# Walk-behind vacuum glazing robot, 500 kg

## Who needs it
Glazing contractors on building sites, where heavy panes still take a whole gang. They run their own machines and pay for the repairs.

## What it must do
- One operator on foot picks up, carries and sets a 500 kg pane, held upright close to the machine.
- Set a 200 kg pane upright 1,100 mm beyond the machine's front, over sills and trenches.
- Hold a 200 kg panel flat against a soffit at 3,200 mm.
- Set a 200 kg pane when the machine can only approach at 45°.
- Align without driving: 40 mm sideways each way, and any angle in the pane's own plane.
- Take panes from 1,600 x 1,300 mm upward.

## The site
- Passes a 900 mm doorway unladen; adjustment by hand beforehand is allowed.
- Mass up to 1,300 kg, for goods lifts.
- Unladen: 3.5 km/h on the level, firm ramps of 15%, ruts that leave 75 mm ridges under the chassis.
- Rain, dust, -10 to 40 °C.
- 24 V, with 3.5 kW for travel.
- One charge lasts 15 panes, each with two minutes of powered movement and 100 m of travel. Charges from 110 or 230 V.

## Safety
- EN 13155 for building sites: with one vacuum circuit lost, the rest holds twice the load.
- A power failure or emergency stop never drops the pane, and the load can be let down by hand.

## Business
- 200 machines a year.
- Build cost under €20,000.
- Batteries, hoses and cups are changed on site with hand tools; sliding and turning joints are renewed in the buyer's workshop.
- The maker is a steel fabricator with a small machine shop. Dedicated tooling is limited to €15,000, and one bay assembles four machines a week.

# The design

## Where the pane wants to tip the machine

An upright pane being picked up or set hangs ahead of the front wheels. With the boom drawn in, the cups stand 955 mm ahead of the front axle: 500 kg × 9.81 × 0.955 m = 4.7 kN m. At 1,555 mm the same 500 kg would give 7.6 kN m. I therefore chart the load: 500 kg drawn in, 375 kg at half stroke (4.6 kN m) and 250 kg extended (3.8 kN m). That still covers the 200 kg asked for at reach.

| Choice | Kept | Alternative, and why it loses |
|---|---|---|
| Balance | Weights over the rear wheels | Legs under the pane must reach about as far as the pane, and meet the sill first |
| Height and reach | One telescoping boom | A vertical mast must raise the head to about 2.6 m, so it needs stages to pass a door, and a separate slide for reach |
| Power | One hydraulic pump | The lift alone needs up to 43 kN; five heavy electric actuators need five motors and drives |
| Turning the pane aside | By hand, with an index bolt | Another powered drive adds cost, and weight ahead of the axle |

Twenty steel plates, about 270 kg, sit 1.18 m behind the front axle and give 3.1 kN m. Batteries and chassis supply the rest. Each inner plate weighs 13.5 kg, so one person can hang it on its two bars.

## A boom that reaches 3.2 m

The boom pivots at 1,235 mm, swings from -25° to 52° and extends 600 mm. At 52°, extended, the tilt pin stands at 2,970 mm. The cups add 575 mm, so a flat panel reaches 3,545 mm.

The tubes are 100 x 120 x 6 outside and 80 x 100 x 6 inside, in S355. The inner one is worst at half stroke, over its front support: 375 kg × 9.81 × 1.40 m = 5.2 kN m, plus about 1.6 from the head. On 52 cm³ that is 131 MPa, against a yield of 355.

It runs on a bronze shoe below and adjustable bronze pucks in front, and on eight acetal pads at its tail. Shims and screws take up the tolerance of bought tube, which saves machining it.

## What each axis needs and gets

Cylinders are taken at 18 MPa.

| Axis | Needs | Has |
|---|---|---|
| Lift, level | 13.3 kN m (10.1 from the pane) | 50.9 kN × 0.393 m = 20.0 |
| Lift, at -25° | 12.7 kN m | 50.9 kN × 0.293 m = 14.9 |
| Extension, head straight | 43 kN on the slides × 0.2 = 8.6 kN, plus at most 5.3 of weight along the raised boom | 15.9 kN |
| Side shift | 52 kN on two rods, which press with 68 kN on their bushes at full shift; × 0.15 = 10.2 kN | 13.8 kN |
| Tilt | 500 kg at 0.585 m, plus head: 3.2 kN m | 4.1 kN m at 40° up; 2.7 at -100°, where at most 2.1 is needed |
| Rotation | 500 kg held 100 mm off centre: 490 N m | 600 N m |
| Travel, 15% ramp | (1.65 kN of slope + 0.55 of rolling) × 0.205 m / 2 = 226 N m a wheel | 280 N m |

Lift, extension and tilt have counterbalance valves on their cylinders, the shift has pilot check valves, and the slew drive's worm locks itself. A burst hose therefore doesn't drop the load. The lift uses 12 mm less than its cylinder's stroke at each end, so the pressure sensors always weigh the load on oil.

The tilt cylinder works through a rocker and links, because a direct cylinder on the same crank would keep only about a third of its lever at the ends of 140° of tilt.

The side turn's 20 mm index pin sits 64 mm from the kingpin. Even 500 kg turned aside with the kingpin level gives 38 kN, or 120 MPa in shear.

## Six cups and two circuits

Six 290 mm cups slide on three bars. At their widest they span about 1,395 x 1,160 mm, inside the smallest pane. Red and blue circuits, each with its own pump, check valve and reservoir, feed alternate cups.

With one circuit lost, three cups at 0.6 bar pull 9.7 to 11.9 kN, depending on where the lip seals. At a friction of 0.5 they hold 4.9 to 5.9 kN of an upright pane, and 500 kg weighs 4.9. The factor is 1.0 to 1.2, not 2. Ten to fourteen cups would meet it, but they add cost, and weight at the longest lever. The frame must carry them all the same before release, and balance and front wheel load must be worked out again. Wet glass may give a friction of only 0.2 and so ask for two and a half times as many, more than the smallest pane has room for: panes must be wiped dry where the cups land, and friction tests on panes wiped after rain have to settle the number.

## Wheels, steering and side support

If the rear wheels just lift with the pane central, each front wheel carries (1,136 + 500) / 2 = 818 kg; the tyres are rated for 850. Shifted 50 mm aside, the pane adds 500 × 50 / 635 = 39 kg to one: 857 kg, too much. Before release, loaded travel needs a switch that demands a centred shift, or these wheels a higher rating. A bought 24 V, 3.5 kW transaxle drives them. Travel is blocked while the pump runs, so their currents never add.

The twin rear wheels steer by tiller. Their axle doesn't rock, so on rough ground one wheel can take the whole rear load: 560 kg × 9.81 × 0.175 m = 960 N m. The 50 mm spindle then sees 78 MPa, and the stub axle's 25 mm bearing seat 5.5 kN × 0.038 m = 209 N m, or 136 MPa. The seat's shoulder is drawn sharp: it needs a fillet, and its fatigue has to be worked out.

Side stabilisers carry rollers 15 mm off the floor, which touch at about 2° of lean. They fold for doorways. Folding doesn't raise them, so for ruts and ramps each arm lifts off once its lock is pulled and its clip and pin are drawn.

## Pieces for a plate shop

| Family | Material | Process and what it asks |
|---|---|---|
| Chassis, mast, boom plates, head | S355 | Laser-cut and welded; tabs locate some plates, and pivots are bored or reamed after welding |
| Boom tubes, cup bars | S355 tube | Sawn, drilled or milled |
| Covers, boxes | DC01, 2 mm | Laser or punch, and fold |
| Counterweights | S235, 25 mm | Laser; no casting pattern |
| Pins, guide rods | 42CrMo4 | Turned, hardened, ground |
| Bushes, shoe, pucks | Bronze | Turned or sawn |
| Wear pads, rollers | Acetal | Milled, turned |
| Cup spiders, vacuum manifold | Aluminium 6061 | Laser-cut; sawn and drilled |

Bought: transaxle, wheels, cylinders, power unit, valves, slew drive, rotary union, cups, vacuum pumps, batteries, charger, controller, load limiter, tiller head and handset.

## Lines to a moving head

The boom's eight oil hoses leave the rear wall in one sleeve, and six of them run on through a drag chain of 100 mm radius on the boom's left. Vacuum crosses the endless rotation through a two-passage union. The vacuum supply branches off ahead of the main contactor, so an emergency stop leaves the pumps live. The valve board has a gasketed case, because the louvred bay lets damp in.

## Building and repairing it

Weldments are coated and bushed first. Then follow steering and transaxle, hydraulics and electrics, batteries and weights, covers and stabilisers, the boom, the head, and last the boom's hoses. The limiter is set with test weights. Four machines a week from one bay isn't shown: assembly of the first ones has to be timed.

Batteries slide out sideways with the shelves in place; 58 mm stays free above their terminal covers. Each cup comes off with four screws and its tube. Pivot pins come out once their end washers, and keepers where fitted, are unscrewed. The wear pads need the inner boom drawn out with a hoist.

## Check against the brief

| Target | Verdict |
|---|---|
| 500 kg upright, drawn in | Drives and tube meet it, and the front wheels in travel only with the shift centred; balance, estimated at 1.25 times the chart on level ground, to be tested |
| 200 kg at 1,100 mm | Met: 250 kg at 1,229 mm beyond the towing eyes with the boom level, and over 1,100 mm with the pane's centre from 0.5 to 1.9 m up; balance to be tested as above |
| Soffit at 3,200 mm | Met: 3,044 to 3,545 mm; lower soffits can't be met flat |
| 45° approach, 200 kg | The chart allows 250 kg, stabilisers spread; side balance and the extension's friction to be tested. Missed where the ground leans sideways and the loaded head must be turned: that waits for the hand gear |
| Alignment | Met: ±50 mm, endless rotation |
| Smallest pane | Met |
| 900 mm doorway | Met: 800 mm, with the stabilisers folded and the head turned 90° to the right and shifted left |
| 1,300 kg | 1,136 kg as drawn; to be checked again with the further cups, the side turn's hand gear, the counterweights they need and any larger batteries |
| 3.5 km/h | Met: 4.0 km/h |
| 15% ramp | Torque met, with the stabilisers taken off; grip to be tested |
| 75 mm ridges | Met without stabilisers: 85 mm under the hanging shackles |
| 24 V, 3.5 kW | Met |
| Weather | To be tested |
| 15 panes a charge | Pump: 0.5 h × 2.6 kW = 1.3 of 2.4 kWh, but at 110 A lead-acid gives only about 60% of that, 1.4 kWh. Travel takes at least 0.55 kN × 1.5 km = 0.23 kWh, so larger batteries are needed unless the pump's measured draw is well lower; to be tested |
| 110 or 230 V charging | Met: the charger takes 110 to 240 V |
| EN 13155, one circuit lost | Missed above about 245 kg |
| Stop or power failure | Valves and reservoirs hold the pane; holding time to be tested. Manual releases let the boom down |
| Site and workshop repairs | Met for batteries, cups and joints, as above; changing a hose in the sleeve or drag chain with hand tools has still to be tried |
| Tooling, €20,000 cost | Not costed, and to be priced before release; plate instead of castings, one pump, lead-acid batteries, and steering and side turn by hand serve both |

Besides wiping the pane dry, three limits remain with the operator. The side turn has no brake, so it is unlocked only with the kingpin plumb. Unlocked at a slope it would let the pane swing, so before release the kingpin needs a self-locking hand gear for 38 kN × 0.064 m = 2.4 kN m. It adds cost, room for it at the yoke is still to be found, and its weight goes into the new sums of balance and front wheel load. With a pane turned 90° toward a nearby wall there is no room to spread that stabiliser, and the limiter then stops the boom at 10°. Loaded travel is held to 0.8 km/h, because a hard stop could lift the rear wheels. Down a 15% ramp, 16 kN × 0.15 × 0.5 m of height already uses up the 0.25 × 4.7 = 1.2 kN m in hand. The limiter therefore stops loaded travel forward, and leaves reverse free to back off, from a set downward slope, which it works out from the boom's angle sensor and the lift's stroke. It has an eighth contact for this, wired to a forward inhibit on the travel controller, because the common inhibit would block reverse too. Nothing stops a loaded machine from being backed up a ramp, though, where the pane hangs downhill just the same: the operator must climb forward and come down in reverse, with the pane always uphill. That hazard stays open until the limiter also stops reverse, on a steeper slope, where the pane can still be lowered. Tipping tests with stops and starts have to set both slopes before release. The model still has only six cups and the 100 Ah batteries, and lacks the hand gear, the further counterweights, the stub axles' fillets and a switch for the centred shift.

design.py (build123d, millimetres) builds the pieces and their assembly, and ends with product, the parts list, where each made piece names the folder of its shop programs. Its other words: bodies: what moves as one, the first standing still; joins: how the copies of a body hold; joints: a tree, each at 0 in the pose drawn; stops: copies that meet at the end of a range; loops: pins that close a linkage; rolls: how it runs on the floor; springs: their two ends; cables: drawn only; order: each copy with the way it comes from, and how far; show: about six seconds of the product at work; along: threaded on before the wire is fixed; carries: the load of its use; yearly: how many are made in a year; spec: the ratings, loads, sizes and flows of such a product; drives: what moves each axis; tools: tool points with their payload. Part 1 of 6:

FILE: design.py
"""Walk-behind glazing robot, 500 kg: x forward from the front axle, y to the left, z up."""
import math
from functools import cache

from build123d import *


# ---------------------------------------------------------------- sizes
THIN, LIGHT, PLATE, HEAVY = 2, 8, 12, 15  # sheet and plate thicknesses
CLEAR = {3: 3.4, 4: 4.5, 5: 5.5, 6: 6.6, 8: 9, 10: 11, 12: 13.5, 16: 17.5}  # clearance holes
PLAY, PRESS, SEAT_GRIP, WELD_GAP = 0.06, 0.08, 0.024, 0.1  # off a pin, onto a bush, off a bearing's seat (N7), round a welded boss
CLOSE_IN, END_PLAY = 0.06, 0.5  # by which a bush's bore closes when it is pressed in, and on each side in a welded fork
G14, G14_PITCH = 13.16, 1.337  # pipe thread G1/4, ISO 228
SWITCH_D, SWITCH_L, SWITCH_GAP = 12, 40, 2  # inductive switches M12 x 1, IEC 60947-5-2

# Wheels: 16 x 6.50-8 on rims with four M12 on a 110 circle
TYRE_R, TYRE_W, TREAD_BLOCKS = 205, 165, 40
WIDTH, WHEELBASE, REAR_TRACK = 800, 1190, 350
FRONT_TRACK = WIDTH - TYRE_W
STUD_PCD, HUB_PILOT, RIM_OFFSET, RIM_DISC = 110, 62, 15, 5

# Chassis
FLOOR_Z, FLOOR_T, SKIRT_TOP, SKIRT_Y = 145, 25, 247, 286  # floor
FLOOR_TOP, FLOOR_Y = FLOOR_Z + FLOOR_T, SKIRT_Y - PLATE
TAIL_X, TAIL_T = -842, 10
BULKHEAD_X, FRONT_X, DECK_Z, DECK_END = -240, 245, 400, 150  # bulkhead and deck
RAIL_Y, AXLE_TUBE, AXLE_BOLTS = 200, 60, (46, 40)  # rails and axle flanges
AXLE_FLANGE, AXLE_SHIM = (60, 55), 3  # half sizes, and the gap to each rail, which shims of 0.5 to 5 fill
RAIL_HUMP, ARCH_T, ARCH = (121, 444), 3, [(-225, 288), (-110, 435), (110, 435), (230, 272)]  # rail and arch close each wheel off from the deck
DRAINS, DRAIN_D = [(-640, 0), (-450, -165), (-450, 165)], 20  # in the floor's three bays
FRONT_Z, EYE, EYE_Y = (115, 275), (300, 165), 220
WALL_FOOT, WALL_LEAN, WALL_T = (-840, SKIRT_TOP), 15, 6
LEDGE_Z, LEDGE_W, LEDGE_X = 530, 40, (-862, -445)  # the shelves leave 58 over the batteries' terminal covers
SHELF_T, SHELF_Y = 6, (56, 272)
SHELF_Z = LEDGE_Z + LIGHT + SHELF_T

# Covers, by their inner faces
COVER_Y, ROOF_Z, ROOF_FLAT, ROOF_SLOPE, COVER_R = 288, 763, 125, 16.5, 3
SEAM_X, HOOP_W, HOOP_T, HOOP_R, POST_W = -436, 44, 6, 8, 44  # a battery passes between post and hoop
HOOD_KNEES = [(SEAM_X + 0.5, 714), (-236, 714), (88, 540), (FRONT_X, 360)]
HOOD_FLANGE, ARCH_R = 30, 228
LOUVRE = (72, 11, 7)  # length, width, height
REAR_LOUVRES = [(x, 334 + 30 * k) for x in (-724, -579) for k in range(10)]
FRONT_LOUVRES = [(x, 352 + 25 * k) for x in (-356, -258) for k in range(10)]
SEAM_SCREWS, POST_SCREWS, ROOF_SCREWS, SEAM_OFFSET = (288, 465, 642), (277, 389, 501, 613), (150, 255), 12
FACE_SCREWS, FACE_SCREW_Z = range(-260, 261, 130), 260
HATCH_AT, HATCH, HATCH_LAP = (-126, 505), (162, 138), 20  # in the left side panel
RAM_SLOT = (-735, -580, 46)

# Mast, neck and counterweights
PIVOT, MAST_LEAN, MAST_DEPTH, MAST_Y = (-1105, 1235), 17.5, 180, 48
NECK_Z, NECK_END = (430, 567), -1410
NECK_TOP = NECK_Z[1] + LIGHT
WEIGHT_T, INNER_WEIGHTS, OUTER_WEIGHTS = 25, 9, 1
WEIGHT_BOLTS, WEIGHT_SLOTS = [(-1256, 488), (-1104, 488)], [(-1318, 536), (-1112, 536)]
WEIGHT_BARS, WEIGHT_BAR_D, WEIGHT_BAR_REACH = [(-1340, 470), (-1020, 470)], 22, 215  # the inner weights hang on these
WEIGHT_WASHER_T, TYRE_ROOM = 10, 15  # the screws reach 19 to 39 into the neck over the plates' tolerance; over the steered tyres
WEIGHT_TOP = [(-985, 588, 15), (-1375, 588, 15), (-1418, 562, 10)]
BOX_SCREWS = [(-1030, 960), (-970, 960), (-1020, 825), (-930, 825)]
MAST_HOLE, MAST_HOLE_D = (-975, 828), 36

# Steering and tiller
STEER_RANGE, STEERED, STOP_R, STOP_PIN, STOP_ROOM = 80, 8, 76, 14, 2  # room on each side of the pin in its slot
HEAD_TUBE_D, HEAD_TUBE_BORE, HEAD_TUBE_Z = 80, 60, (415, 582)
TAPER, LOW_TAPER = (40, 68, 19), (50, 72, 15)  # taper roller bearings 32008 above and 32910 below
CAGE_ROOM, SEAT_FILLET, SEAT_RUNOUT = (65, 3), 1, 5  # behind the lower cup; at the spindle's shoulder; by which its seats outrun the cones
STEER_SEAL, SEAL_Z, STEER_NIPPLE_Z = (60, 72, 8), 394, 408  # shaft seal DIN 3760 in the head tube's foot, and the nipple that fills the tube above it
POST, POST_Z = 80, (165, 370)  # solid bar
POST_SOCKET, SPIGOT_PLAY, COLLAR_CHAMFER = (20, 12), 0.4, 6  # the spindle's spigot stands in the post, and its collar is chamfered for the weld
STEER_HUB_D, STEER_HUB_Z, SPINDLE_TOP = 80, (615, 652), 35
CROSS_BOLT_Y, CROSS_BOLT_Z, CROSS_HOLE, SPOT_FACE = 37, 633, 10.2, 24
ARM_T, ARM_TOP, STEM_T, STEM_Z = 60, 737, 4, (739, 1100)
ARM_TONGUE, STEM_INSIDE = 58, 58.5  # the milled tongue and the head's spigot, and the stem that goes over them
STEM_FOOT, STEM_TOP = (-252, -154), (-248, -196)  # rear and front edge, from the steering axis
STEM_SCREWS, HEAD_SCREWS, KEY_AT = [(-215, 785), (-205, 757)], [(-222, 1075)], (-217, 1030)
TILLER_LEAN, ARM_HOLE, ARM_HOLE_D = 40, (-84, 702), 25  # the tiller's cable passes through the arm
STUB_SHOULDER, HUB_BEARING = 137, (25, 52, 15)  # ball bearing 6205
HUB_L = 71

# Stabilisers
STAB_HINGE, STAB_SPREAD, STAB_SLOPE, STAB_TUBE = (-290, 338, 194), 5, 17, (60, 5)
STAB_ROOT, STAB_L, STAB_LOCK_R, STAB_EAR_R, STAB_EAR_T = 62, 330, 45, 58, 30
STAB_PAD_H, STAB_PAD_T, STAB_SCREWS = 96, 10, [(x, z) for x in (-44, 44) for z in (-33, 33)]  # the heads leave 10 for the ear's weld
STAB_PIN_HEAD, STAB_PIN_PLAY, STAB_PIN_TAIL, CLIP_WIRE, CLIP_HOLE = (42, 6), 0.2, 14, 4, 4.5  # the hinge pin is drawn by hand, to take the arm off
STAB_PIN_NOTCH, STAB_PIN_STOP = 10.5, 20.5  # a notch in its head drops over an M6 screw's head, so that it turns with the arm
STAB_SWITCH, STAB_HEEL = (18, 23), 34  # from the hinge: the switch in the skirt, and the heel that faces it when the arm is spread
ROLLER_D, ROLLER_W, ROLLER_LIFT, ROLLER_GAP, CHEEK_H = 96, 38, 15, 40, 88  # the roller clears the floor by ROLLER_LIFT, and lands at 2 degrees of lean
LOCK_PIN, LOCK_HOLE, LOCK_LIFT, LOCK_THREAD, LOCK_DEPTH = 10, 10.6, 14, 16, 12  # index plunger M16 x 1.5

# Boom, from its pivot
LIFT_RANGE, STROKE, PAYLOAD = (-25, 52), 600, 500  # kg, with the boom drawn in
LIFT_ENDS = (805, 1330)  # between the lift cylinder's pins, 12 past each end of that range, so that the load always stands on oil
BOOM_W, OUTER, INNER, BOOM_WALL = 165, (100, 120), (80, 100), 6  # inner tube
BOOM_U, BOOM_MITRE, INNER_TAIL = (-95, 1050), 12, -45
BOOM_Y, BOOM_TOP, BOOM_BOTTOM = OUTER[0] / 2, BOOM_W + OUTER[1] / 2, BOOM_W - OUTER[1] / 2
LIFT_PIN, RAM_FOOT, EXT_PIN, SHOE_PIN, LIFT_BAR = (403, -27), (-545, 250), (135, 35), (956, 85), (403, 272)
PAD_SCREWS = [(u + lean, BOOM_W + w) for w, lean in ((42, 22), (-42, 0)) for u in (844, 931, 1018)]
SIDE_PUCKS, TOP_PUCKS, PUCK_D, PAD_T = (884, 1004), (905, 1000), 40, 10
TOP_SCREWS = [(u, y) for u in (865, 1040) for y in (-26, 26)]
PUCK_SET, PUCK_PLAY = 1.5, 0.1  # a puck's screw sets it this far in from its plate, more or less as the tubes come
WEAR_PAD, WEAR_PAD_U, WEAR_PAD_OFF = (140, 22, 10), 30, (17, 27)  # two on each face of the inner tube's tail, by its corners, which take the side turn's torque
WEAR_PEGS, WEAR_PEG = range(-54, 55, 36), 14
SHIM_T, WEAR_PLAY = 1.5, 0.3  # shims of 0.2 to 3 set each pad to this play in the outer tube, whose seam is scarfed inside
BOSS_D, BIG_PIN, BIG_BUSH, BUSH_FLANGE = 70, 40, 48, 1.5
LINK_PIN, LINK_BUSH, SMALL_PIN = 25, 32, 20
LINED_BUSH = 28  # seat of the link's steel-backed PTFE bushes, ISO 3547, which bear 140 MPa dry
KEEPER_REACH, WASHER_T, LIFT_BAR_D = 33, 4, 30
KEEPER_SCREW, PIN_FLAT = (-KEEPER_REACH, 0), 4  # depth of the flat by which a keeper holds its pin still
ANGLE_U, ANGLE_SCREWS = 120, 46  # the angle sensor under the boom's heel
MANIFOLD, MANIFOLD_U = (135, 70, 50), 15
PORT_U, PORT_Y, PORT_Z, MANIFOLD_SCREWS = (-30, 48), 18, 28, [(-56, -20), (9, -20)]
SENSING_PORTS = list(zip(PORT_U, (PORT_Y, -PORT_Y)))  # M5 in its top, on the cups' side of the slide valves
SLIDE_VALVE_Y, PORT_THREAD, PORT_OVER, G14_CORE = 85, 12, 10, 11.8

# Drag chain, on the left of the boom
CHAIN, CHAIN_R, CHAIN_PITCH, CHAIN_Y = (64, 54), 100, 66, 106
CHAIN_BEND, CHAIN_END, CHAIN_ANCHOR = (175, 256), 1087, 505
TRAY_U, TRAY_W, TRAY_FLOOR, TRAY_BOSSES = (35, 815), 86, 117, [(260, 190), (700, 190)]

# Nose and side shift, from the inner tube's axis between the guide rods
NOSE_U, SHIFT = 1153, 50
GUIDES, GUIDE_ROD, GUIDE_BUSH, GUIDE_TUBE = [(0, 110), (0, -90)], 35, 42, (55, 116)
SHIFT_RAM, SHIFT_SCREWS, ROD_PIN, NOSE_TOP = (-51, 0), 40, (-154, EXT_PIN[1] - BOOM_W), 148
ROD_STEM, BANJO_T, BANJO_PORTS = 20, 36, [(9, 10), (-9, 26)]  # the shift rod's ported stem, and the block on it: ports by (y, z)
TAB, TAB_PLAY = 80, 0.3  # tabs that place plates for welding
BACK_N, BACK_T, BACK_W, END_Y = 65, 20, (-126, 153), 114

# Tilt linkage, from the tilt pin
TILT_PIN, TILT, TILT_RANGE = (332, -15), 25, (-100, 40)  # range from the boom's line; the cylinder's stroke ends 5 degrees before the frame can reach the boom
HOSE_CLAMP_AT, HOSE_CLAMP, HOSE_PITCH = (-95, 22), (24, 40, 16), 22  # on the left cheek, for the slew motor's hoses
TRUNNION, ROCKER_PIN, CRANK, HOSE_HOLE = (-377, 320), (-178, 80), (34, 149), (-201, -4)
ROCKER_L, ROCKER_R, LINK_L, LINK_BOW, LINK_W = 225, (35, 27), 252, 32, 46
CHEEK_Y, ROCKER_Y, LINK_Y, ROCKER_BOSS = 50, 27, 14, 45
CAP_D, CAP_PCD, CAP_PIN, CAP_REACH = 76, 56, 30, 14

# Head, from the tilt pin along the pane's normal
FACE_A, TONGUE_B, KINGPIN_A, KINGPIN, KING_BUSH, KING_BOSS = 58, 42, 130, 30, 38, 55
KING_BOSS_B = TONGUE_B - 2  # the boss ends inside the tongues, to take the bushes' thrust flanges
TURN_LOCK_R, YOKE_B, MOUNT_A, MOUNT_D = 64, 43.5, 225, 240
TURN_SWITCH_R = 55  # in the lower yoke; the lower tongue's nose covers it only while the head is straight
TURN_PIN, TURN_THREAD, TURN_LIFT, TURN_STEP, INDEX_R = 20, 30, 18, 45, 84  # index bolt M30 x 2: 38 kN, 120 MPa in shear, with 500 kg turned 90 degrees and the kingpin level
SLEW_A, ROTOR_A, SLEW_PCD, ROTOR_BOLT, UNION_HOLE = MOUNT_A + HEAVY, 288, 190, 52, 60
SLEW_PILOT, UNION_HEAD, BUFFER_T = 70, (40, 44), 5  # the ring's pilot in the rotor plate, and the union's head between its buffers
LOCK_STUD, LOCK_RELIEF = (6, 10), (4.4, 2)  # by which the transport lock's pin screws into its plunger
TRANSPORT_LOCK, UNION_SCREWS, SUNK_HEAD = (-75, -115), [(-27, -27), (27, 27)], 17.92
FRAME_A, BAR, SLEEVE, FRAME_WALL = 350, 50, 60, 4
BAR_PITCH, BAR_L, SLEEVE_L, SOCKET_L, HOLDER_L = 600, 470, 64, 35, 75
RIB_SCREW = [s * y for s in (-1, 1) for y in (40, 80, 160)]  # along each rib; the inner four stand where the slew ring backs the rotor plate
SLEEVE_PLAY = (SLEEVE - BAR) / 2 - FRAME_WALL
HOLDERS = [(-1, 435, 1), (-1, -265, 1), (0, 435, 1), (0, -435, 1), (1, 435, -1), (1, -435, -1)]  # bar, height, side of the stem
BAR_HOLES, BAR_HOLE, BAR_STOP, INDEX_PIN, INDEX_BOSS = range(95, 436, 85), 8.5, 485, 8, (25, 10)  # heights at which a holder is pinned, and of the end stop
STEM_BOSS, STEM_D, STEM_HEX, STEM_THREADS = 35, 20, 28, (16, 12)  # for the nut, and in the spider
STEM_BUSH = (23, 15, 30)  # seat, length and flange of the PTFE bushes, which keep a stem from jamming when its cup is met at the rim
SPRING_D, SPRING_WIRE, SPRING_L, STEM_TRAVEL, STEM_FLAT = 30, 3, 30, 10, 7.1
CUP_D, CUP_A, CUP_H, CUP_PCD, CUP_PORT, SPIDER_HOLES = 290, 575, 23, 170, 112, (96, 40)
PANE, PANE_SKEW, PANE_RISE = (1450, 1320, 9), 3, 34

# Control box, from the middle of its back
BOX_AT, BOX_SIZE, BOX_DEPTH, BOX_SLOPE, LID_L = (-986, 895), (168, 183), 105, 10, 188
BOX_WINDOW, GASKET_T = (76, 80, 22), 2  # half sizes and corner of the opening, and its 3 mm gasket as squeezed
GAUGES, LAMPS, BUZZER = [(-45, -22), (14, -22)], [(-45, 24), (14, 24)], (60, 8)
LID_SCREWS = [(x, y) for x in (-70, 70) for y in (-80, 80)]
STOP_AT, BUTTON_SPOT, BEACON_AT, BOX_PORTS, BOX_EXIT_X = (-50, 62), (10, 55), (-50, 62), (-31, 18), -40
ALARM_BOARD, VALVE_BOARD, BOARD_T, BOARD_R, BOARD_INSET, STANDOFF = (130, 100), (190, 104), 1.6, 2, 5, 10
ALARM_PLUGS = {"LAMP_A": (-42, 33), "LAMP_B": (-12, 33), "BUZZER": (22, 33), "BEACON": (38, 33), "LIMITER_A": (-51, -2), "LIMITER_B": (-21, -2),
               "SWITCH_A": (-49, -14), "SWITCH_B": (-19, -14), "BUTTON": (10, -33), "SUPPLY": (42, -33)}
COILS = ["LIFT_UP", "LIFT_DOWN", "BOOM_OUT", "BOOM_IN", "SHIFT_LEFT", "SHIFT_RIGHT", "TILT_UP", "TILT_DOWN", "ROTATE_CW", "ROTATE_CCW"]
VALVE_PLUGS = {**{name: (14 * k - 75, 37) for k, name in enumerate([*COILS, "PUMP"])}, "HANDSET": (4, -38), "STOP": (50, -38), "REGULATOR": (62, -24), "SUPPLY": (87, 23)}
PERMIT_PLUGS = {name: (VALVE_PLUGS[name][0], -7) for name in ("LIFT_UP", "LIFT_DOWN", "BOOM_OUT", "TILT_UP", "TILT_DOWN")}  # a contact of the load limiter is in series with each

BATTERY, BATTERY_AT, BATTERY_RODS = (307, 173, 211), (-635, 165), 158  # BCI group 27
BATTERY_Z, BEARER_X, BEARER_LIP = SKIRT_TOP + 3, 120, 4  # with cover and clamp off, a battery slides out sideways over the skirt
PUMP_UNIT_AT, TANKS_AT, TANK = (-322, -165), [(-322, 110), (-322, 218)], (100, 3, 380)
UNITS = {  # middle, and the spacing of the screws
    "Traction controller": ((-768, -165), (130, 164)), "Main contactor": ((-617, -92), (64, 0)), "Main fuse": ((-519, -80), (96, 0)),
    "Fuse block": ((-512, -125), (84, 0)), "Valve bank": ((-610, 165), (280, 44)), "Charger": ((-85, 0), (236, 0)), "Load limiter": ((85, -110), (0, 100)),
    "Power unit": (PUMP_UNIT_AT, (136, 136))}
VACUUM_PUMPS, VALVE_BOARD_AT, DECK_HOLE = [(-125, -135), (-125, 135)], (-568, -208), (75, 100)
CASE, CASE_RIM, CASE_SCREWS = (200, 114, 84), 14, (90, 60)  # the valve board's sealed case: inside, and up to its rim
ENTRY_D, ENTRY_Z, ENTRY_RINGS = 63, 46, ((26, 7), (48, 13))  # its cable entry, with one way in the middle and two rings of them
ISOLATOR_AT, TILLER_GLAND, BOX_GLAND, INLET_AT, HOSE_PORT = (-150, 413), (-85, 400), (-85, 460), (-215, 413), (105, 455)
HANDSET_GLAND, GLAND, EARTH_AT = (180, 425), 16, (-215, -50)  # glands M16 x 1.5


# ---------------------------------------------------------------- helpers
PX, NX, PY, NY, PZ, NZ = (1, 0, 0), (-1, 0, 0), (0, 1, 0), (0, -1, 0), (0, 0, 1), (0, 0, -1)
CUT, SIDES, HAND = Mode.SUBTRACT, (-1, 1), {-1: "right", 1: "left"}


def sin(a):
    return math.sin(math.radians(a))


def cos(a):
    return math.cos(math.radians(a))


def tan(a):
    return math.tan(math.radians(a))


def polar(r, a, about=(0, 0)):
    return about[0] + r * cos(a), about[1] + r * sin(a)


def turned(p, a, about=(0, 0)):
    return about[0] + p[0] * cos(a) - p[1] * sin(a), about[1] + p[0] * sin(a) + p[1] * cos(a)


def heading(a, b):
    return math.degrees(math.atan2(b[1] - a[1], b[0] - a[0]))


def circle_of(pcd, count, start=0):
    return [polar(pcd / 2, start + 360 * k / count) for k in range(count)]


def corners(spacing, about=(0, 0)):
    """Four points, or two if one spacing is 0."""
    return sorted({(about[0] + i * spacing[0] / 2, about[1] + j * spacing[1] / 2) for i in SIDES for j in SIDES})


def path(points, closed=True):
    """Lines through (x, y) or (x, y, r): r rounds that corner, and a negative r chamfers it."""
    spots, runs = [Vector(p[0], p[1]) for p in points], []
    for k, (p, here) in enumerate(zip(points, spots)):
        r = p[2] if len(p) > 2 else 0
        if not r:
            runs.append((here, None, here))
            continue
        back, on = (spots[k - 1] - here).normalized(), (spots[(k + 1) % len(spots)] - here).normalized()
        half = back.get_angle(on) / 2
        a, b = (here + way * (r / tan(half) if r > 0 else -r) for way in (back, on))
        runs.append((a, Edge.make_three_point_arc(a, here + (back + on).normalized() * (r / sin(half) - r), b) if r > 0 else Edge.make_line(a, b), b))
    edges = []
    for k, (_, corner, b) in enumerate(runs):
        edges += [corner] if corner else []
        if (closed or k + 1 < len(runs)) and (runs[(k + 1) % len(runs)][0] - b).length > 1e-6:
            edges.append(Edge.make_line(b, runs[(k + 1) % len(runs)][0]))
    return edges


def outline(points):
    return Face(Wire(path(points)))


def rectangle(x0, x1, y0, y1, r=0):
    return outline([(x0, y0, r), (x1, y0, r), (x1, y1, r), (x0, y1, r)])


def belt(circles):
    """The outline of a belt laid anticlockwise round circles (x, y, r); r 0 is a corner, a negative r a hollow."""
    ways = [heading(a, b) + math.degrees(math.asin((a[2] - b[2]) / math.dist(a[:2], b[:2]))) - 90 for a, b in zip(circles, circles[1:] + circles[:1])]
    edges = []
    for k, c in enumerate(circles):
        nxt, came, goes = circles[(k + 1) % len(circles)], ways[k - 1], ways[k]
        if c[2]:
            sweep = (goes - came) % 360 - (360 if c[2] < 0 else 0)
            edges.append(Edge.make_three_point_arc(*(polar(c[2], came + sweep * f, c) for f in (0, 0.5, 1))))
        edges.append(Edge.make_line(polar(c[2], goes, c), polar(nxt[2], goes, nxt)))
    return Face(Wire(edges))


def arc_slot(radius, start, end, width, about=(0, 0)):
    """A slot with round ends along an arc."""
    h, mid = width / 2, (start + end) / 2
    a, b = polar(radius, start, about), polar(radius, end, about)
    return Face(Wire([
        Edge.make_three_point_arc(*(polar(radius + h, t, about) for t in (start, mid, end))),
        Edge.make_three_point_arc(*(polar(h, end + t, b) for t in (0, 90, 180))),
        Edge.make_three_point_arc(*(polar(radius - h, t, about) for t in (end, mid, start))),
        Edge.make_three_point_arc(*(polar(h, start + t, a) for t in (180, 270, 360)))]))


def offset_line(points, by):
    """An open line of straights, moved to its left."""
    ways = [heading(a, b) for a, b in zip(points, points[1:])]
    turns = [0, *((b - a + 180) % 360 - 180 for a, b in zip(ways, ways[1:])), 0]
    return [polar(by / cos(t / 2), w + t / 2 + 90, p) for p, w, t in zip(points, [ways[0], *ways], turns)], turns


def strip(points, t, r):
    """The section of a folded sheet: one face on the points, the thickness to their left, r inside the bends."""
    far, turns = offset_line(points, t)
    return outline([(*p, (r + t * (a > 0)) * bool(a)) for p, a in zip(points, turns)] + [(*p, (r + t * (a < 0)) * bool(a)) for p, a in zip(far, turns)][::-1])


def folded(points, t, r, within):
    """A folded sheet along X with square-cut edges: its inner face runs anticlockwise through (y, z) points and ends where it leaves a solid."""
    line = [points[0], *((*p, r) for p in points[1:-1]), points[-1]]
    leaves = []
    for edge in path(line, closed=False):
        edge = Plane.YZ.offset(-2000) * edge
        for face in Face.extrude(edge, (4000, 0, 0)).intersect(within).faces():
            spot = face.center()
            outward = face.normal_at(spot).dot(edge.tangent_at(0.5).cross(Vector(PX)))
            leaves.append(Solid.thicken(face, math.copysign(t, outward)))
    return leaves[0].fuse(*leaves[1:], tol=1e-4).clean()


def side_prism(points, half=1000):
    """A solid across Y on (x, z) points."""
    return Solid.extrude(Plane.XZ.offset(-half) * outline(points), (0, -2 * half, 0))


def slab(face, t, z=0, mode=Mode.ADD, on=Plane.XY):
    extrude(on.offset(z) * face, t, dir=on.z_dir, mode=mode)


def block(x0, x1, y0, y1, z0, z1, r=0, mode=Mode.ADD):
    slab(rectangle(x0, x1, y0, y1, r), z1 - z0, z0, mode)


def holes(points, d):
    with Locations(*(tuple(p[:2]) for p in points)):
        Hole(d / 2)


def pegs(points, way, d, length, mode=Mode.ADD):
    """Cylinders from points along a direction."""
    add([Solid.make_cylinder(d / 2, length, Plane(p, z_dir=way)) for p in points], mode=mode)


def peg(point, way, d, length, mode=Mode.ADD):
    pegs([point], way, d, length, mode)


def blind(points, way, d, depth):
    """Tapped blind holes: the thread at its major diameter, then the tap drill's run-out and point."""
    core = round(d - PITCH[d], 1)
    end = depth + 3 * PITCH[d]
    shape = Solid.revolve(Plane.XZ * outline([(0, 0), (d / 2, 0), (d / 2, depth), (core / 2, depth), (core / 2, end), (0, end + core / 2 / tan(59))]), 360, Axis.Z)
    add([Plane(p, z_dir=way) * shape for p in points], mode=CUT)


def hexagon(af):
    return outline(circle_of(af / cos(30), 6))


def lathe(profile, on=Plane.XY, mode=Mode.ADD):
    """A body of revolution about the plane's normal, from (r, z) corners."""
    revolve(on * (Plane.XZ * outline(profile)), Axis(on.origin, on.z_dir), mode=mode)


def ring(bore, outside, length, z=0, edge=0.5):
    lathe([(bore / 2, z, -edge), (outside / 2, z, -edge), (outside / 2, z + length, -edge), (bore / 2, z + length, -edge)])


def box_tube(w, h, wall, z0, z1):
    block(-w / 2, w / 2, -h / 2, h / 2, z0, z1, 2 * wall)
    block(wall - w / 2, w / 2 - wall, wall - h / 2, h / 2 - wall, z0, z1, wall, CUT)


def at(point, z=PZ, x=None):
    return Location(Plane(point, x_dir=x, z_dir=z))


def side(y, x=0, z=0):
    """Stands a plate drawn in (x, z) upright, from y toward the right."""
    return at((x, y, z), NY, PX)


def pair(y, t, x=0, z=0):
    """Two such plates, their inner faces at y from the middle."""
    return [side(-y, x, z), side(y + t, x, z)]


def both(points, y):
    """Places on both flanks, facing outward."""
    return [at((p[0], s * y, p[1]), (0, s, 0), PX) for s in SIDES for p in points]


def across(x, y=0, z=0):
    """Stands a plate drawn in (y, z) upright, from x forward."""
    return at((x, y, z), PX, PY)


def on(frame, places):
    return [frame * p for p in places]


def flat(points, z, way=PZ):
    return [at((p[0], p[1], z), way, PX) for p in points]


def spot(frame, *p):
    return [round(v, 3) for v in (frame * Pos(*p)).position]


def aim(frame, way=PZ):
    return [round(a - b, 5) for a, b in zip((frame * Pos(*way)).position, frame.position)]


PLACES, BODY_OF = {}, {}


def place(name, body, *where):
    """Notes copies of a piece on a body, and gives their names."""
    first = len(PLACES.setdefault(name, []))
    PLACES[name] += where
    names = [f"{name}-{k + 1}" for k in range(first, len(PLACES[name]))]
    BODY_OF.update(dict.fromkeys(names, body))
    return names


# ---------------------------------------------------------------- standard parts
PITCH = {3: 0.5, 4: 0.7, 5: 0.8, 6: 1, 8: 1.25, 10: 1.5, 12: 1.75, 16: 2, 20: 2.5}
CAP_HEAD = {4: (7, 3), 5: (8.5, 4), 6: (10, 5), 8: (13, 6), 10: (16, 8), 12: (18, 10), 16: (24, 14)}  # across, key
BUTTON_HEAD = {5: (9.5, 3), 6: (10.5, 4), 8: (14, 5), 10: (17.5, 6)}
PAN_HEAD = {3: (5.6, 2.4), 4.2: (8, 3.4)}
FLATS = {6: 10, 8: 13, 10: 16, 12: 18, 16: 24, 20: 30}
NUT_H = {"ISO4035": {10: 5}, "ISO7040": {8: 9.2, 10: 11.5, 12: 14, 16: 19.6, 20: 24}}
WASHER = {16: (17, 30, 3), 20: (21, 37, 3)}


@cache
def standard(code):
    """A screw, nut, washer, rod or standoff by its name in the shop's list."""
    kind, size = code.split()
    d, length = ([float(v) for v in size.lstrip("M").split("x")] + [0])[:2]
    with BuildPart() as piece:
        if kind in NUT_H:
            h = NUT_H[kind][d]
            slab(hexagon(FLATS[d]), h * (0.75 if kind == "ISO7040" else 1))
            peg((0, 0, 0), PZ, FLATS[d] * 0.9, h)
            holes([(0, 0)], d)
        elif kind == "ISO7089":
            ring(*WASHER[d], edge=0)
        elif kind == "STANDOFF":
            ring(d, 4.2, length, edge=0)
        else:
            lathe([(0, 0), (d / 2, 0), (d / 2, -length, -0.06 * d), (0, -length)])
        if kind == "ISO4762":
            lathe([(0, 0), (CAP_HEAD[d][0] / 2, 0), (CAP_HEAD[d][0] / 2, d, -d / 12), (0, d)])
            slab(hexagon(CAP_HEAD[d][1]), d, d * 0.45, CUT)
        elif kind == "ISO7380":
            r, key = BUTTON_HEAD[d][0] / 2, BUTTON_HEAD[d][1]
            lathe([(0, 0), (r, 0), (r, 0.1 * d), (0.72 * r, 0.42 * d), (0.42 * r, 0.55 * d), (0, 0.55 * d)])
            slab(hexagon(key), d, d * 0.2, CUT)
        elif kind == "ISO4017":
            slab(hexagon(FLATS[d]), 0.63 * d)
        elif kind == "ISO10642":
            lathe([(0, 0), (1.12 * d, 0), (0, -1.12 * d)])
            slab(hexagon(0.6 * d), d, -0.4 * d, CUT)
        elif kind == "ISO4026":
            slab(hexagon(d / 2), d, -0.4 * d, CUT)
        elif kind in ("ISO7045", "TAPPING"):
            lathe([(0, 0), (PAN_HEAD[d][0] / 2, 0), (PAN_HEAD[d][0] / 2, PAN_HEAD[d][1], PAN_HEAD[d][1] / 2), (0, PAN_HEAD[d][1])])
    return piece.part


@cache
def plain_ring(bore, outside, length):
    """A bought ring: a bearing's race, a grommet's like."""
    with BuildPart() as piece:
        ring(bore, outside, length, edge=0.3)
    return piece.part


@cache
def panel_nut(d):
    with BuildPart() as piece:
        slab(hexagon(d + 5), 4)
        holes([(0, 0)], d)
    return piece.part


def pin(d, span, screw):
    """A pivot pin, a little longer than its fork, tapped at both ends for end washers."""
    r, h = (d - PLAY) / 2, span / 2 + 0.1
    with BuildPart() as piece:
        lathe([(0, -h), (r, -h, -1), (r, h, -1), (0, h)])
        blind([(0, 0, h)], NZ, screw, 2 * screw)
        blind([(0, 0, -h)], PZ, screw, 2 * screw)
    return piece.part


def keyed_pin(d, span):
    """A pin that reaches through a keeper on each side of its fork, with a flat there."""
    with BuildPart() as piece:
        add(pin(d, span + 2 * WASHER_T, 10))
        for s in SIDES:
            block(d / 2 - PIN_FLAT, d, -d, d, *sorted((s * (span / 2 - 0.5), s * span)), mode=CUT)
    return piece.part


def keeper(d, outside):
    with BuildPart() as piece:
        slab(belt([(0, 0, outside / 2), (*KEEPER_SCREW, 10)]), WASHER_T)
        slab(Face(Wire.make_circle(d / 2 + 0.2)) - rectangle(d / 2 - PIN_FLAT + 0.2, d, -d, d), WASHER_T, mode=CUT)
        holes([KEEPER_SCREW], CLEAR[6])
    return piece.part


def end_washer(d, screw):
    with BuildPart() as piece:
        lathe([(CLEAR[screw] / 2, 0), (d / 2, 0), (d / 2, WASHER_T, -1), (CLEAR[screw] / 2, WASHER_T)])
    return piece.part


def bush(bore, seat, length, flange=0, flange_t=0):
    """A bush that is pressed in from z = 0 downward."""
    r, bore = (seat + PRESS) / 2, bore + CLOSE_IN
    top = [(r, 0), (flange / 2, 0), (flange / 2, flange_t), (bore / 2, flange_t, -0.5)] if flange else [(r, 0, -0.3), (bore / 2, 0, -0.5)]
    with BuildPart() as piece:
        lathe([(bore / 2, -length, -0.5), (r, -length, -0.8), *top])
    return piece.part


def boss(bore, outside, length):
    with BuildPart() as piece:
        ring(bore, outside, length, -length / 2, 0.8)
    return piece.part


def greased_boss(bore, outside, length):
    """Takes a bush at each end, and a nipple that feeds the room between them"""
    with BuildPart() as piece:
        add(boss(bore, outside, length))
        peg((0, 0, 0), PX, 6, outside, CUT)
    return piece.part


def place_greased(name, body, outside, *where):
    place(name, body, *where)
    place("Grease nipple", body, *(p * across(outside / 2) for p in where))


@cache
def make_small_washer():
    return end_washer(32, 8)


@cache
def make_link_washer():
    return end_washer(42, 10)


@cache
def make_guide_washer():
    return end_washer(46, 10)


@cache
def make_tilt_washer():
    return end_washer(76, 10)


PINNED = {}


def pinned(name, body, where, span, washer="Link washer"):
    """Places a pin along the z of where, with a washer and a screw at each end."""
    ends = [where * Pos(0, 0, span / 2 + 0.1), where * Rot(180, 0, 0) * Pos(0, 0, span / 2 + 0.1)]
    screw = "Small pin screw" if washer == "Small washer" else "Pin screw"
    copy, = place(name, body, where)
    PINNED[copy] = (place(washer, body, *ends), place(screw, body, *(e * Pos(0, 0, WASHER_T) for e in ends)))


KEPT = {}


def kept(name, body, where, span, plate="Pin keeper", washer="Link washer"):
    """Places a keyed pin, and at each end a keeper with its lock screw."""
    faces = [where * Pos(0, 0, span / 2), where * Rot(180, 0, 0) * Pos(0, 0, span / 2)]
    KEPT[f"{name}-1"] = (place(plate, body, *faces), place("Keeper lock screw", body, *(f * Pos(*KEEPER_SCREW, WASHER_T) for f in faces)))
    pinned(name, body, where, span + 2 * WASHER_T, washer)


# ---------------------------------------------------------------- chassis
WALL = at((WALL_FOOT[0], 0, WALL_FOOT[1]), (cos(WALL_LEAN), 0, sin(WALL_LEAN)), PY)  # x to the left, y up the wall
MAST = Pos(PIVOT[0], 0, PIVOT[1]) * Rot(0, -MAST_LEAN, 0)
MAST_INSIDE = MAST_Y - LIGHT
WEB_FOOT = (540, NECK_TOP + 2)  # heights at which the front and the rear web end


def mast_x(z, edge):
    """The mast's front (1) or rear (-1) edge at a height."""
    return PIVOT[0] + (PIVOT[1] - z) * tan(MAST_LEAN) + edge * MAST_DEPTH / 2 / cos(MAST_LEAN)


def wall_x(z, ahead=0):
    return WALL_FOOT[0] - (z - WALL_FOOT[1]) * tan(WALL_LEAN) + ahead / cos(WALL_LEAN)


def roof_z(y, under=0):
    return ROOF_Z - under if y < ROOF_FLAT else ROOF_Z - (y - ROOF_FLAT) * tan(ROOF_SLOPE) - under / cos(ROOF_SLOPE)


def roof(half, bottom, under=0):
    """The left half of the covers' section, from the bottom up to the top's edge."""
    return [(half, bottom), (half, roof_z(half, under)), (ROOF_FLAT - under * tan(ROOF_SLOPE / 2), ROOF_Z - under)]


def whole(half):
    return half + [(-y, z) for y, z in half[::-1]]


def roof_places(x_at, s, above=0):
    """The screws' places on one slope of the roof; x_at gives x for a height."""
    return [at((x_at(roof_z(y)), s * y, roof_z(y)), (0, s * sin(ROOF_SLOPE), cos(ROOF_SLOPE)), PX) * Pos(0, 0, above) for y in ROOF_SCREWS]


def flank_places(points, s, above=0):
    return [at((x, s * (COVER_Y + above), z), (0, s, 0), PX) for x, z in points]


def seam_places(way, s, above=0):
    x = SEAM_X + way * SEAM_OFFSET
    return flank_places([(x, z) for z in SEAM_SCREWS], s, above) + roof_places(lambda z: x, s, above)


def post_places(s, above=0):
    return flank_places([(wall_x(z, 33), z) for z in POST_SCREWS], s, above) + roof_places(lambda z: wall_x(z, 33), s, above)


def pierce(places, d, reach=8):
    add([p * Solid.make_cylinder(d / 2, 2 * reach, Plane.XY.offset(-reach)) for p in places], mode=CUT)


def unit_screws(name):
    return corners(UNITS[name][1], UNITS[name][0])


def board_screws(size):
    return [p for length in (size[0] - 2 * BOARD_INSET, 0) for p in corners((length, size[1] - 2 * BOARD_INSET))]


BATTERY_ROD_AT = [p for s in SIDES for p in corners((2 * BATTERY_RODS, 0), (BATTERY_AT[0], s * BATTERY_AT[1]))]
TANK_SCREWS = [p for c in TANKS_AT for p in corners((128, 0), c)]
PUMP_SCREWS = [p for c in VACUUM_PUMPS for p in corners((0, 96), c)]
SHELF_SCREWS = [(x, y) for x in LEDGE_X for y in (75, 250)]
SHELF_UNITS = ("Traction controller", "Main contactor", "Main fuse", "Fuse block")


@cache
def make_floor_plate():
    with BuildPart() as piece:
        block(TAIL_X + TAIL_T, BULKHEAD_X, -FLOOR_Y, FLOOR_Y, 0, FLOOR_T)
        holes(BATTERY_ROD_AT + TANK_SCREWS + unit_screws("Power unit"), 8)
        holes(DRAINS, DRAIN_D)
    return piece.part


@cache
def make_skirt():
    with BuildPart() as piece:
        block(TAIL_X, BULKHEAD_X + PLATE, FLOOR_Z, SKIRT_TOP, 0, PLATE)
        holes([(STAB_HINGE[0] + x, STAB_HINGE[2] + z) for x, z in STAB_SCREWS], 10)
        holes([(STAB_HINGE[0] + STAB_SWITCH[0], STAB_HINGE[2] + STAB_SWITCH[1])], SWITCH_D)
    return piece.part


@cache
def make_tail_plate():
    with BuildPart() as piece:
        block(-FLOOR_Y, FLOOR_Y, 0, SKIRT_TOP - FLOOR_Z, 0, TAIL_T)
    return piece.part


@cache
def make_bulkhead():
    with BuildPart() as piece:
        block(-FLOOR_Y, FLOOR_Y, 0, DECK_Z - FLOOR_Z, 0, PLATE)
    return piece.part


@cache
def make_axle_rail():
    """Drawn about the front axle, which goes up into its slot."""
    low, top, slot, front = FLOOR_Z - TYRE_R, DECK_Z - TYRE_R, AXLE_TUBE / 2 + 1, FRONT_X - PLATE
    with BuildPart() as piece:
        slab(outline([(BULKHEAD_X + PLATE, low), (-slot, low, -5), (-slot, slot, slot), (slot, slot, slot), (slot, low, -5), (front, low),
                      (front, FRONT_Z[1] - TYRE_R), *((s * RAIL_HUMP[0], RAIL_HUMP[1] - TYRE_R, 8) for s in (1, -1)), (-DECK_END, top), (BULKHEAD_X + PLATE, top)]), HEAVY)
        holes(corners([2 * v for v in AXLE_BOLTS]), 12)
    return piece.part


@cache
def make_wheel_arch():
    """Drawn along X across the machine, from the side panel to the rail"""
    with BuildPart() as piece:
        slab(strip(ARCH, ARCH_T, ARCH_T), SKIRT_Y - RAIL_Y - HEAVY, on=Plane.YZ)
    return piece.part


@cache
def make_front_plate():
    with BuildPart() as piece:
        block(-SKIRT_Y, SKIRT_Y, *FRONT_Z, 0, PLATE, 8)
        holes([(y, FACE_SCREW_Z) for y in FACE_SCREWS], 6)
    return piece.part


@cache
def make_towing_eye():
    foot = FRONT_X - EYE[0]
    with BuildPart() as piece:
        slab(belt([(foot, -32, 0), (0, 0, 26), (foot, 48, 0)]), HEAVY)
        holes([(0, 0)], 18)
    return piece.part


@cache
def make_deck():
    with BuildPart() as piece:
        block(BULKHEAD_X, -DECK_END - TAB_PLAY, -RAIL_Y - LIGHT, RAIL_Y + LIGHT, 0, WALL_T, 6)  # lies on the rails
        block(BULKHEAD_X, DECK_END, TAB_PLAY - RAIL_Y, RAIL_Y - TAB_PLAY, 0, WALL_T, 6)  # and between their humps
        holes(PUMP_SCREWS + unit_screws("Charger") + unit_screws("Load limiter") + [EARTH_AT], 6)
        holes([DECK_HOLE], 60)  # motor cables
    return piece.part


@cache
def make_mast_side():
    """Mast, neck and keel in one plate, drawn about the boom pivot; the keel backs the deck"""
    tail = TAIL_X + TAIL_T
    corners_ = [(mast_x(NECK_Z[1], -1), NECK_Z[1]), (NECK_END, NECK_Z[1]), (NECK_END, NECK_Z[0]), (-930, NECK_Z[0]), (tail, 300), (tail, FLOOR_TOP),
                (BULKHEAD_X, FLOOR_TOP), (BULKHEAD_X, DECK_Z), (-680, DECK_Z), (mast_x(WEB_FOOT[0] - 20, 1), WEB_FOOT[0] - 20)]
    local = lambda points: [(x - PIVOT[0], z - PIVOT[1]) for x, z in points]
    with BuildPart() as piece:
        slab(belt([(0, 0, MAST_DEPTH / 2)] + [(*p, 0) for p in local(corners_)]), LIGHT)
        holes([(0, 0)], BOSS_D + WELD_GAP)
        holes(local([RAM_FOOT]), LINK_PIN)
        holes(local(WEIGHT_BOLTS), CLEAR[16])
        holes([(x, z + 0.2) for x, z in local(WEIGHT_BARS)], WEIGHT_BAR_D + 0.5)
        holes(local(BOX_SCREWS), 6)
        holes(local([MAST_HOLE]), MAST_HOLE_D)
    return piece.part


def web_length(foot, edge):
    return (PIVOT[1] - foot) / cos(MAST_LEAN) + edge * (MAST_DEPTH / 2 - 3) * tan(MAST_LEAN)


def mast_web(length):
    with BuildPart() as piece:
        block(-MAST_INSIDE, MAST_INSIDE, -length, 0, 0, LIGHT)
    return piece.part


@cache
def make_mast_front_web():
    return mast_web(round(web_length(WEB_FOOT[0], 1)))


@cache
def make_mast_rear_web():
    return mast_web(round(web_length(WEB_FOOT[1], -1)))


GAUGE_X, GAUGE_Z, GAUGE_SCREWS, BRACKET_T = -1083, 790, [(-1058, -12), (-1058, 12)], 3


def neck_plate(front, top):
    """Drawn about the steering axis."""
    with BuildPart() as piece:
        block(NECK_END + WHEELBASE, front + WHEELBASE, -MAST_Y, MAST_Y, 0, LIGHT)
        holes([(0, 0)], HEAD_TUBE_D + WELD_GAP)
        if top:
            holes([(x + WHEELBASE, y) for x, y in GAUGE_SCREWS], 6)
            holes([(-STOP_R, 0)], STOP_PIN + 0.3)
    return piece.part


@cache
def make_neck_top():
    return neck_plate(math.floor(mast_x(NECK_TOP, -1)), True)


@cache
def make_neck_bottom():
    return neck_plate(-932, False)


@cache
def make_neck_end():
    with BuildPart() as piece:
        block(-MAST_Y, MAST_Y, NECK_Z[0] - LIGHT, NECK_TOP, 0, LIGHT, 4)
    return piece.part


HEAD_SEATS = (TAPER[2], HEAD_TUBE_Z[0] - SEAL_Z + LOW_TAPER[2])  # depths from the top, and from below


@cache
def make_head_tube():
    length, r, bore = HEAD_TUBE_Z[1] - SEAL_Z, HEAD_TUBE_D / 2, HEAD_TUBE_BORE / 2
    seat, low_seat = ((bearing[1] - SEAT_GRIP) / 2 for bearing in (TAPER, LOW_TAPER))
    low, high, room = HEAD_SEATS[1], length - HEAD_SEATS[0], CAGE_ROOM[0] / 2
    with BuildPart() as piece:
        lathe([(low_seat, 0, -0.8), (r, 0, -1), (r, length, -1), (seat, length, -0.8), (seat, high), (bore, high), (bore, low + CAGE_ROOM[1]), (room, low + CAGE_ROOM[1]), (room, low), (low_seat, low)])
        peg((0, 0, STEER_NIPPLE_Z - SEAL_Z), NX, 6, HEAD_TUBE_D, CUT)
    return piece.part


@cache
def make_neck_block():
    """Fills the neck before and behind the head tube, and takes the weights' bar and screws"""
    low, high = (z - WEIGHT_BOLTS[0][1] for z in NECK_Z)
    with BuildPart() as piece:
        block(-22, 152, low + 1, high - 1, -MAST_INSIDE, MAST_INSIDE, 5)
        holes([(0, 0)], 16)
        holes([[bar - bolt for bar, bolt in zip(WEIGHT_BARS[1], WEIGHT_BOLTS[1])]], WEIGHT_BAR_D + 1)
    return piece.part


@cache
def make_stop_post():
    """Its spigot places it in the neck"""
    with BuildPart() as piece:
        lathe([(0, 1 - LIGHT), (STOP_PIN / 2, 1 - LIGHT, -1), (STOP_PIN / 2, 0), (15, 0, -1), (15, 29, -2), (STOP_PIN / 2, 29), (STOP_PIN / 2, 45, -1), (0, 45)])
    return piece.part


@cache
def make_foot_boss():
    """Widens the seat of the lift cylinder's foot pin"""
    with BuildPart() as piece:
        peg((0, 0, 0), PZ, 84, PLATE)
        holes([(0, 0)], LINK_PIN)
        holes([KEEPER_SCREW], 6)
    return piece.part


@cache
def make_pivot_boss():
    return greased_boss(BIG_BUSH, BOSS_D, 2 * MAST_Y)


@cache
def make_pivot_bush():
    return bush(BIG_PIN, BIG_BUSH, 30, 62, BUSH_FLANGE)


def rear_wall(s, openings):
    up = lambda z: (z - WALL_FOOT[1] - PLATE * sin(WALL_LEAN)) / cos(WALL_LEAN)
    edge = roof(COVER_Y - HOOP_T, 0, HOOP_T)
    with BuildPart() as piece:
        slab(outline([(s * MAST_Y, 0), (s * edge[0][0], 0), *((s * y, up(z), HOOP_R + 2) for y, z in edge[1:]), (s * MAST_Y, up(edge[2][1]))]), PLATE)
        for point, d in openings:
            holes([point], d)
    return piece.part

@cache
def make_right_rear_wall():
    return rear_wall(-1, [(ISOLATOR_AT, 22.5), (INLET_AT, 22.5), (TILLER_GLAND, GLAND), (BOX_GLAND, 34)])


@cache
def make_left_rear_wall():
    return rear_wall(1, [(HOSE_PORT, 70), (HANDSET_GLAND, GLAND)])


def rear_post(s):
    zone = side_prism([(wall_x(SKIRT_TOP), SKIRT_TOP), (wall_x(SKIRT_TOP, POST_W), SKIRT_TOP), (wall_x(800, POST_W), 800), (wall_x(800), 800)])
    with BuildPart() as piece:
        add(folded(roof(COVER_Y - HOOP_T, SKIRT_TOP, HOOP_T) + [(MAST_Y + 4, ROOF_Z - HOOP_T)], HOOP_T, HOOP_R, zone))
        pierce(post_places(1), 6)
        if s < 0:
            mirror(about=Plane.XZ, mode=Mode.REPLACE)
    return piece.part


@cache
def make_right_rear_post():
    return rear_post(-1)


@cache
def make_left_rear_post():
    return rear_post(1)


@cache
def make_hoop():
    with BuildPart() as piece:
        slab(strip(whole(roof(COVER_Y, SKIRT_TOP)), HOOP_T, HOOP_R), HOOP_W, SEAM_X - HOOP_W / 2, on=Plane.YZ)
        pierce([p for s in SIDES for way in SIDES for p in seam_places(way, s)], 6)
    return piece.part


@cache
def make_front_ledge():
    with BuildPart() as piece:
        block(-LEDGE_W / 2, LEDGE_W / 2, HOOP_T - COVER_Y, COVER_Y - HOOP_T, 0, LIGHT)
        holes([(0, s * y) for x, y in SHELF_SCREWS[:2] for s in SIDES], 6)
    return piece.part


@cache
def make_rear_ledge():
    with BuildPart() as piece:
        block(round(wall_x(LEDGE_Z, PLATE) - LEDGE_X[0] + 0.05, 1), LEDGE_W / 2, MAST_Y, COVER_Y - HOOP_T, 0, LIGHT)
        holes([(0, y) for x, y in SHELF_SCREWS[:2]], 6)
    return piece.part


def shelf(s, tapped):
    with BuildPart() as piece:
        block(LEDGE_X[0] - 12, LEDGE_X[1] + 12, *sorted(s * y for y in SHELF_Y), 0, SHELF_T, 8)
        holes([(x, s * y) for x, y in SHELF_SCREWS], CLEAR[6])
        holes(tapped, 6)
    return piece.part


@cache
def make_electrics_shelf():
    return shelf(-1, [p for name in SHELF_UNITS for p in unit_screws(name)] + corners(CASE_SCREWS, VALVE_BOARD_AT))


@cache
def make_valve_shelf():
    return shelf(1, unit_screws("Valve bank"))


def weight(bottom, hand, bars=()):
    """Drawn about the steering axis; hand is the size of its two slots."""
    local = lambda points: [(p[0] + WHEELBASE, *p[1:]) for p in points]
    with BuildPart() as piece:
        slab(outline(local(WEIGHT_TOP + bottom)), WEIGHT_T)
        for x, z in local(WEIGHT_SLOTS):
            block(x - hand[0] / 2, x + hand[0] / 2, z - hand[1] / 2, z + hand[1] / 2, 0, WEIGHT_T, 8, CUT)
        holes(local(WEIGHT_BOLTS), 20)
        if bars:
            holes([(x, z - 1) for x, z in local(bars)], WEIGHT_BAR_D + 2)
    return piece.part


@cache
def make_outer_weight():
    return weight([(-1418, 370, 18), (-1290, 414, 250), (-1070, 414, 250), (-950, 372, 15), (-928, 414, 12)], (108, 36))


@cache
def make_inner_weight():
    """It hangs on the two bars, and its lower edge lets the steered tyres pass"""
    low = 2 * TYRE_R + TYRE_ROOM
    return weight([(-1418, low, 15), (-930, low, 8)], (84, 26), WEIGHT_BARS)


@cache
def make_weight_bar():
    half = MAST_Y + WEIGHT_BAR_REACH
    with BuildPart() as piece:
        peg((0, 0, -half), PZ, WEIGHT_BAR_D, 2 * half)
    return piece.part


@cache
def make_weight_washer():
    with BuildPart() as piece:
        ring(CLEAR[16], 44, WEIGHT_WASHER_T, edge=0.8)
    return piece.part


@cache
def make_shackle():
    """Dee shackle 16, about its pin."""
    with BuildPart() as piece:
        with BuildLine(Plane.YZ) as bow:
            FilletPolyline((-18, 0), (-18, -72), (18, -72), (18, 0), radius=17.9)
        with BuildSketch(Plane((0, -18, 0))):
            Circle(6.5)
        sweep(path=bow.line)
        pegs([(0, 11, 0), (0, -25, 0)], PY, 32, 14)
        peg((0, -30, 0), PY, 16, 60, CUT)
    return piece.part


@cache
def make_shackle_pin():
    with BuildPart() as piece:
        lathe([(0, -50), (8, -50, -1), (8, 0), (13, 0), (13, 10, 4), (0, 10)])
    return piece.part


place("Floor plate", "chassis", Pos(0, 0, FLOOR_Z))
place("Skirt", "chassis", *pair(FLOOR_Y, PLATE))
place("Tail plate", "chassis", across(TAIL_X, 0, FLOOR_Z))
place("Bulkhead", "chassis", across(BULKHEAD_X, 0, FLOOR_Z))
place("Axle rail", "chassis", *pair(RAIL_Y, HEAVY, 0, TYRE_R))
place("Wheel arch", "chassis", *(at((0, y, 0), PZ, NY) for y in (-RAIL_Y - HEAVY, SKIRT_Y)))
place("Front plate", "chassis", across(FRONT_X - PLATE))
place("Towing eye", "chassis", *pair(EYE_Y - HEAVY / 2, HEAVY, *EYE))
place("Deck", "chassis", Pos(0, 0, DECK_Z))
place("Mast side", "chassis", *pair(MAST_INSIDE, LIGHT, *PIVOT))
place("Mast front web", "chassis", MAST * across(MAST_DEPTH / 2 - 3 - LIGHT))
place("Mast rear web", "chassis", MAST * across(3 - MAST_DEPTH / 2))
place("Neck top", "chassis", Pos(-WHEELBASE, 0, NECK_Z[1]))
place("Neck bottom", "chassis", Pos(-WHEELBASE, 0, NECK_Z[0] - LIGHT))
place("Neck end", "chassis", across(NECK_END - LIGHT))
place("Head tube", "chassis", Pos(-WHEELBASE, 0, SEAL_Z))
place("Grease nipple", "chassis", at((-WHEELBASE - HEAD_TUBE_D / 2, 0, STEER_NIPPLE_Z), NX))
place("Neck block", "chassis", *(at((x, 0, z), (0, -s, 0), (s, 0, 0)) for s, (x, z) in zip(SIDES, WEIGHT_BOLTS)))
place("Weight bar", "chassis", *(side(0, *p) for p in WEIGHT_BARS))
place("Foot boss", "chassis", *pair(MAST_Y, PLATE, *RAM_FOOT))
place("Stop post", "chassis", Pos(-WHEELBASE - STOP_R, 0, NECK_TOP))
place_greased("Pivot boss", "chassis", BOSS_D, side(0, *PIVOT) * Rot(0, 0, 170))
place("Pivot bush", "chassis", *both([PIVOT], MAST_Y))
place("Right rear wall", "chassis", WALL)
place("Left rear wall", "chassis", WALL)
place("Right rear post", "chassis", Pos())
place("Left rear post", "chassis", Pos())
place("Hoop", "chassis", Pos())
place("Front ledge", "chassis", Pos(LEDGE_X[1], 0, LEDGE_Z))
place("Rear ledge", "chassis", at((LEDGE_X[0], 0, LEDGE_Z + LIGHT), NZ, PX), Pos(LEDGE_X[0], 0, LEDGE_Z))
place("Electrics shelf", "chassis", Pos(0, 0, SHELF_Z - SHELF_T))
place("Valve shelf", "chassis", Pos(0, 0, SHELF_Z - SHELF_T))
place("Shelf screw", "chassis", *flat([(x, s * y) for s in SIDES for x, y in SHELF_SCREWS], SHELF_Z))
STACK = [MAST_Y + WEIGHT_T * k for k in range(INNER_WEIGHTS + OUTER_WEIGHTS + 1)]
place("Inner weight", "chassis", *(p for y in STACK[:INNER_WEIGHTS] for p in pair(y, WEIGHT_T, -WHEELBASE)))
place("Outer weight", "chassis", *(p for y in STACK[INNER_WEIGHTS:-1] for p in pair(y, WEIGHT_T, -WHEELBASE)))
place("Weight washer", "chassis", *both(WEIGHT_BOLTS, STACK[-1]))
place("Weight screw", "chassis", *both(WEIGHT_BOLTS, STACK[-1] + WEIGHT_WASHER_T))
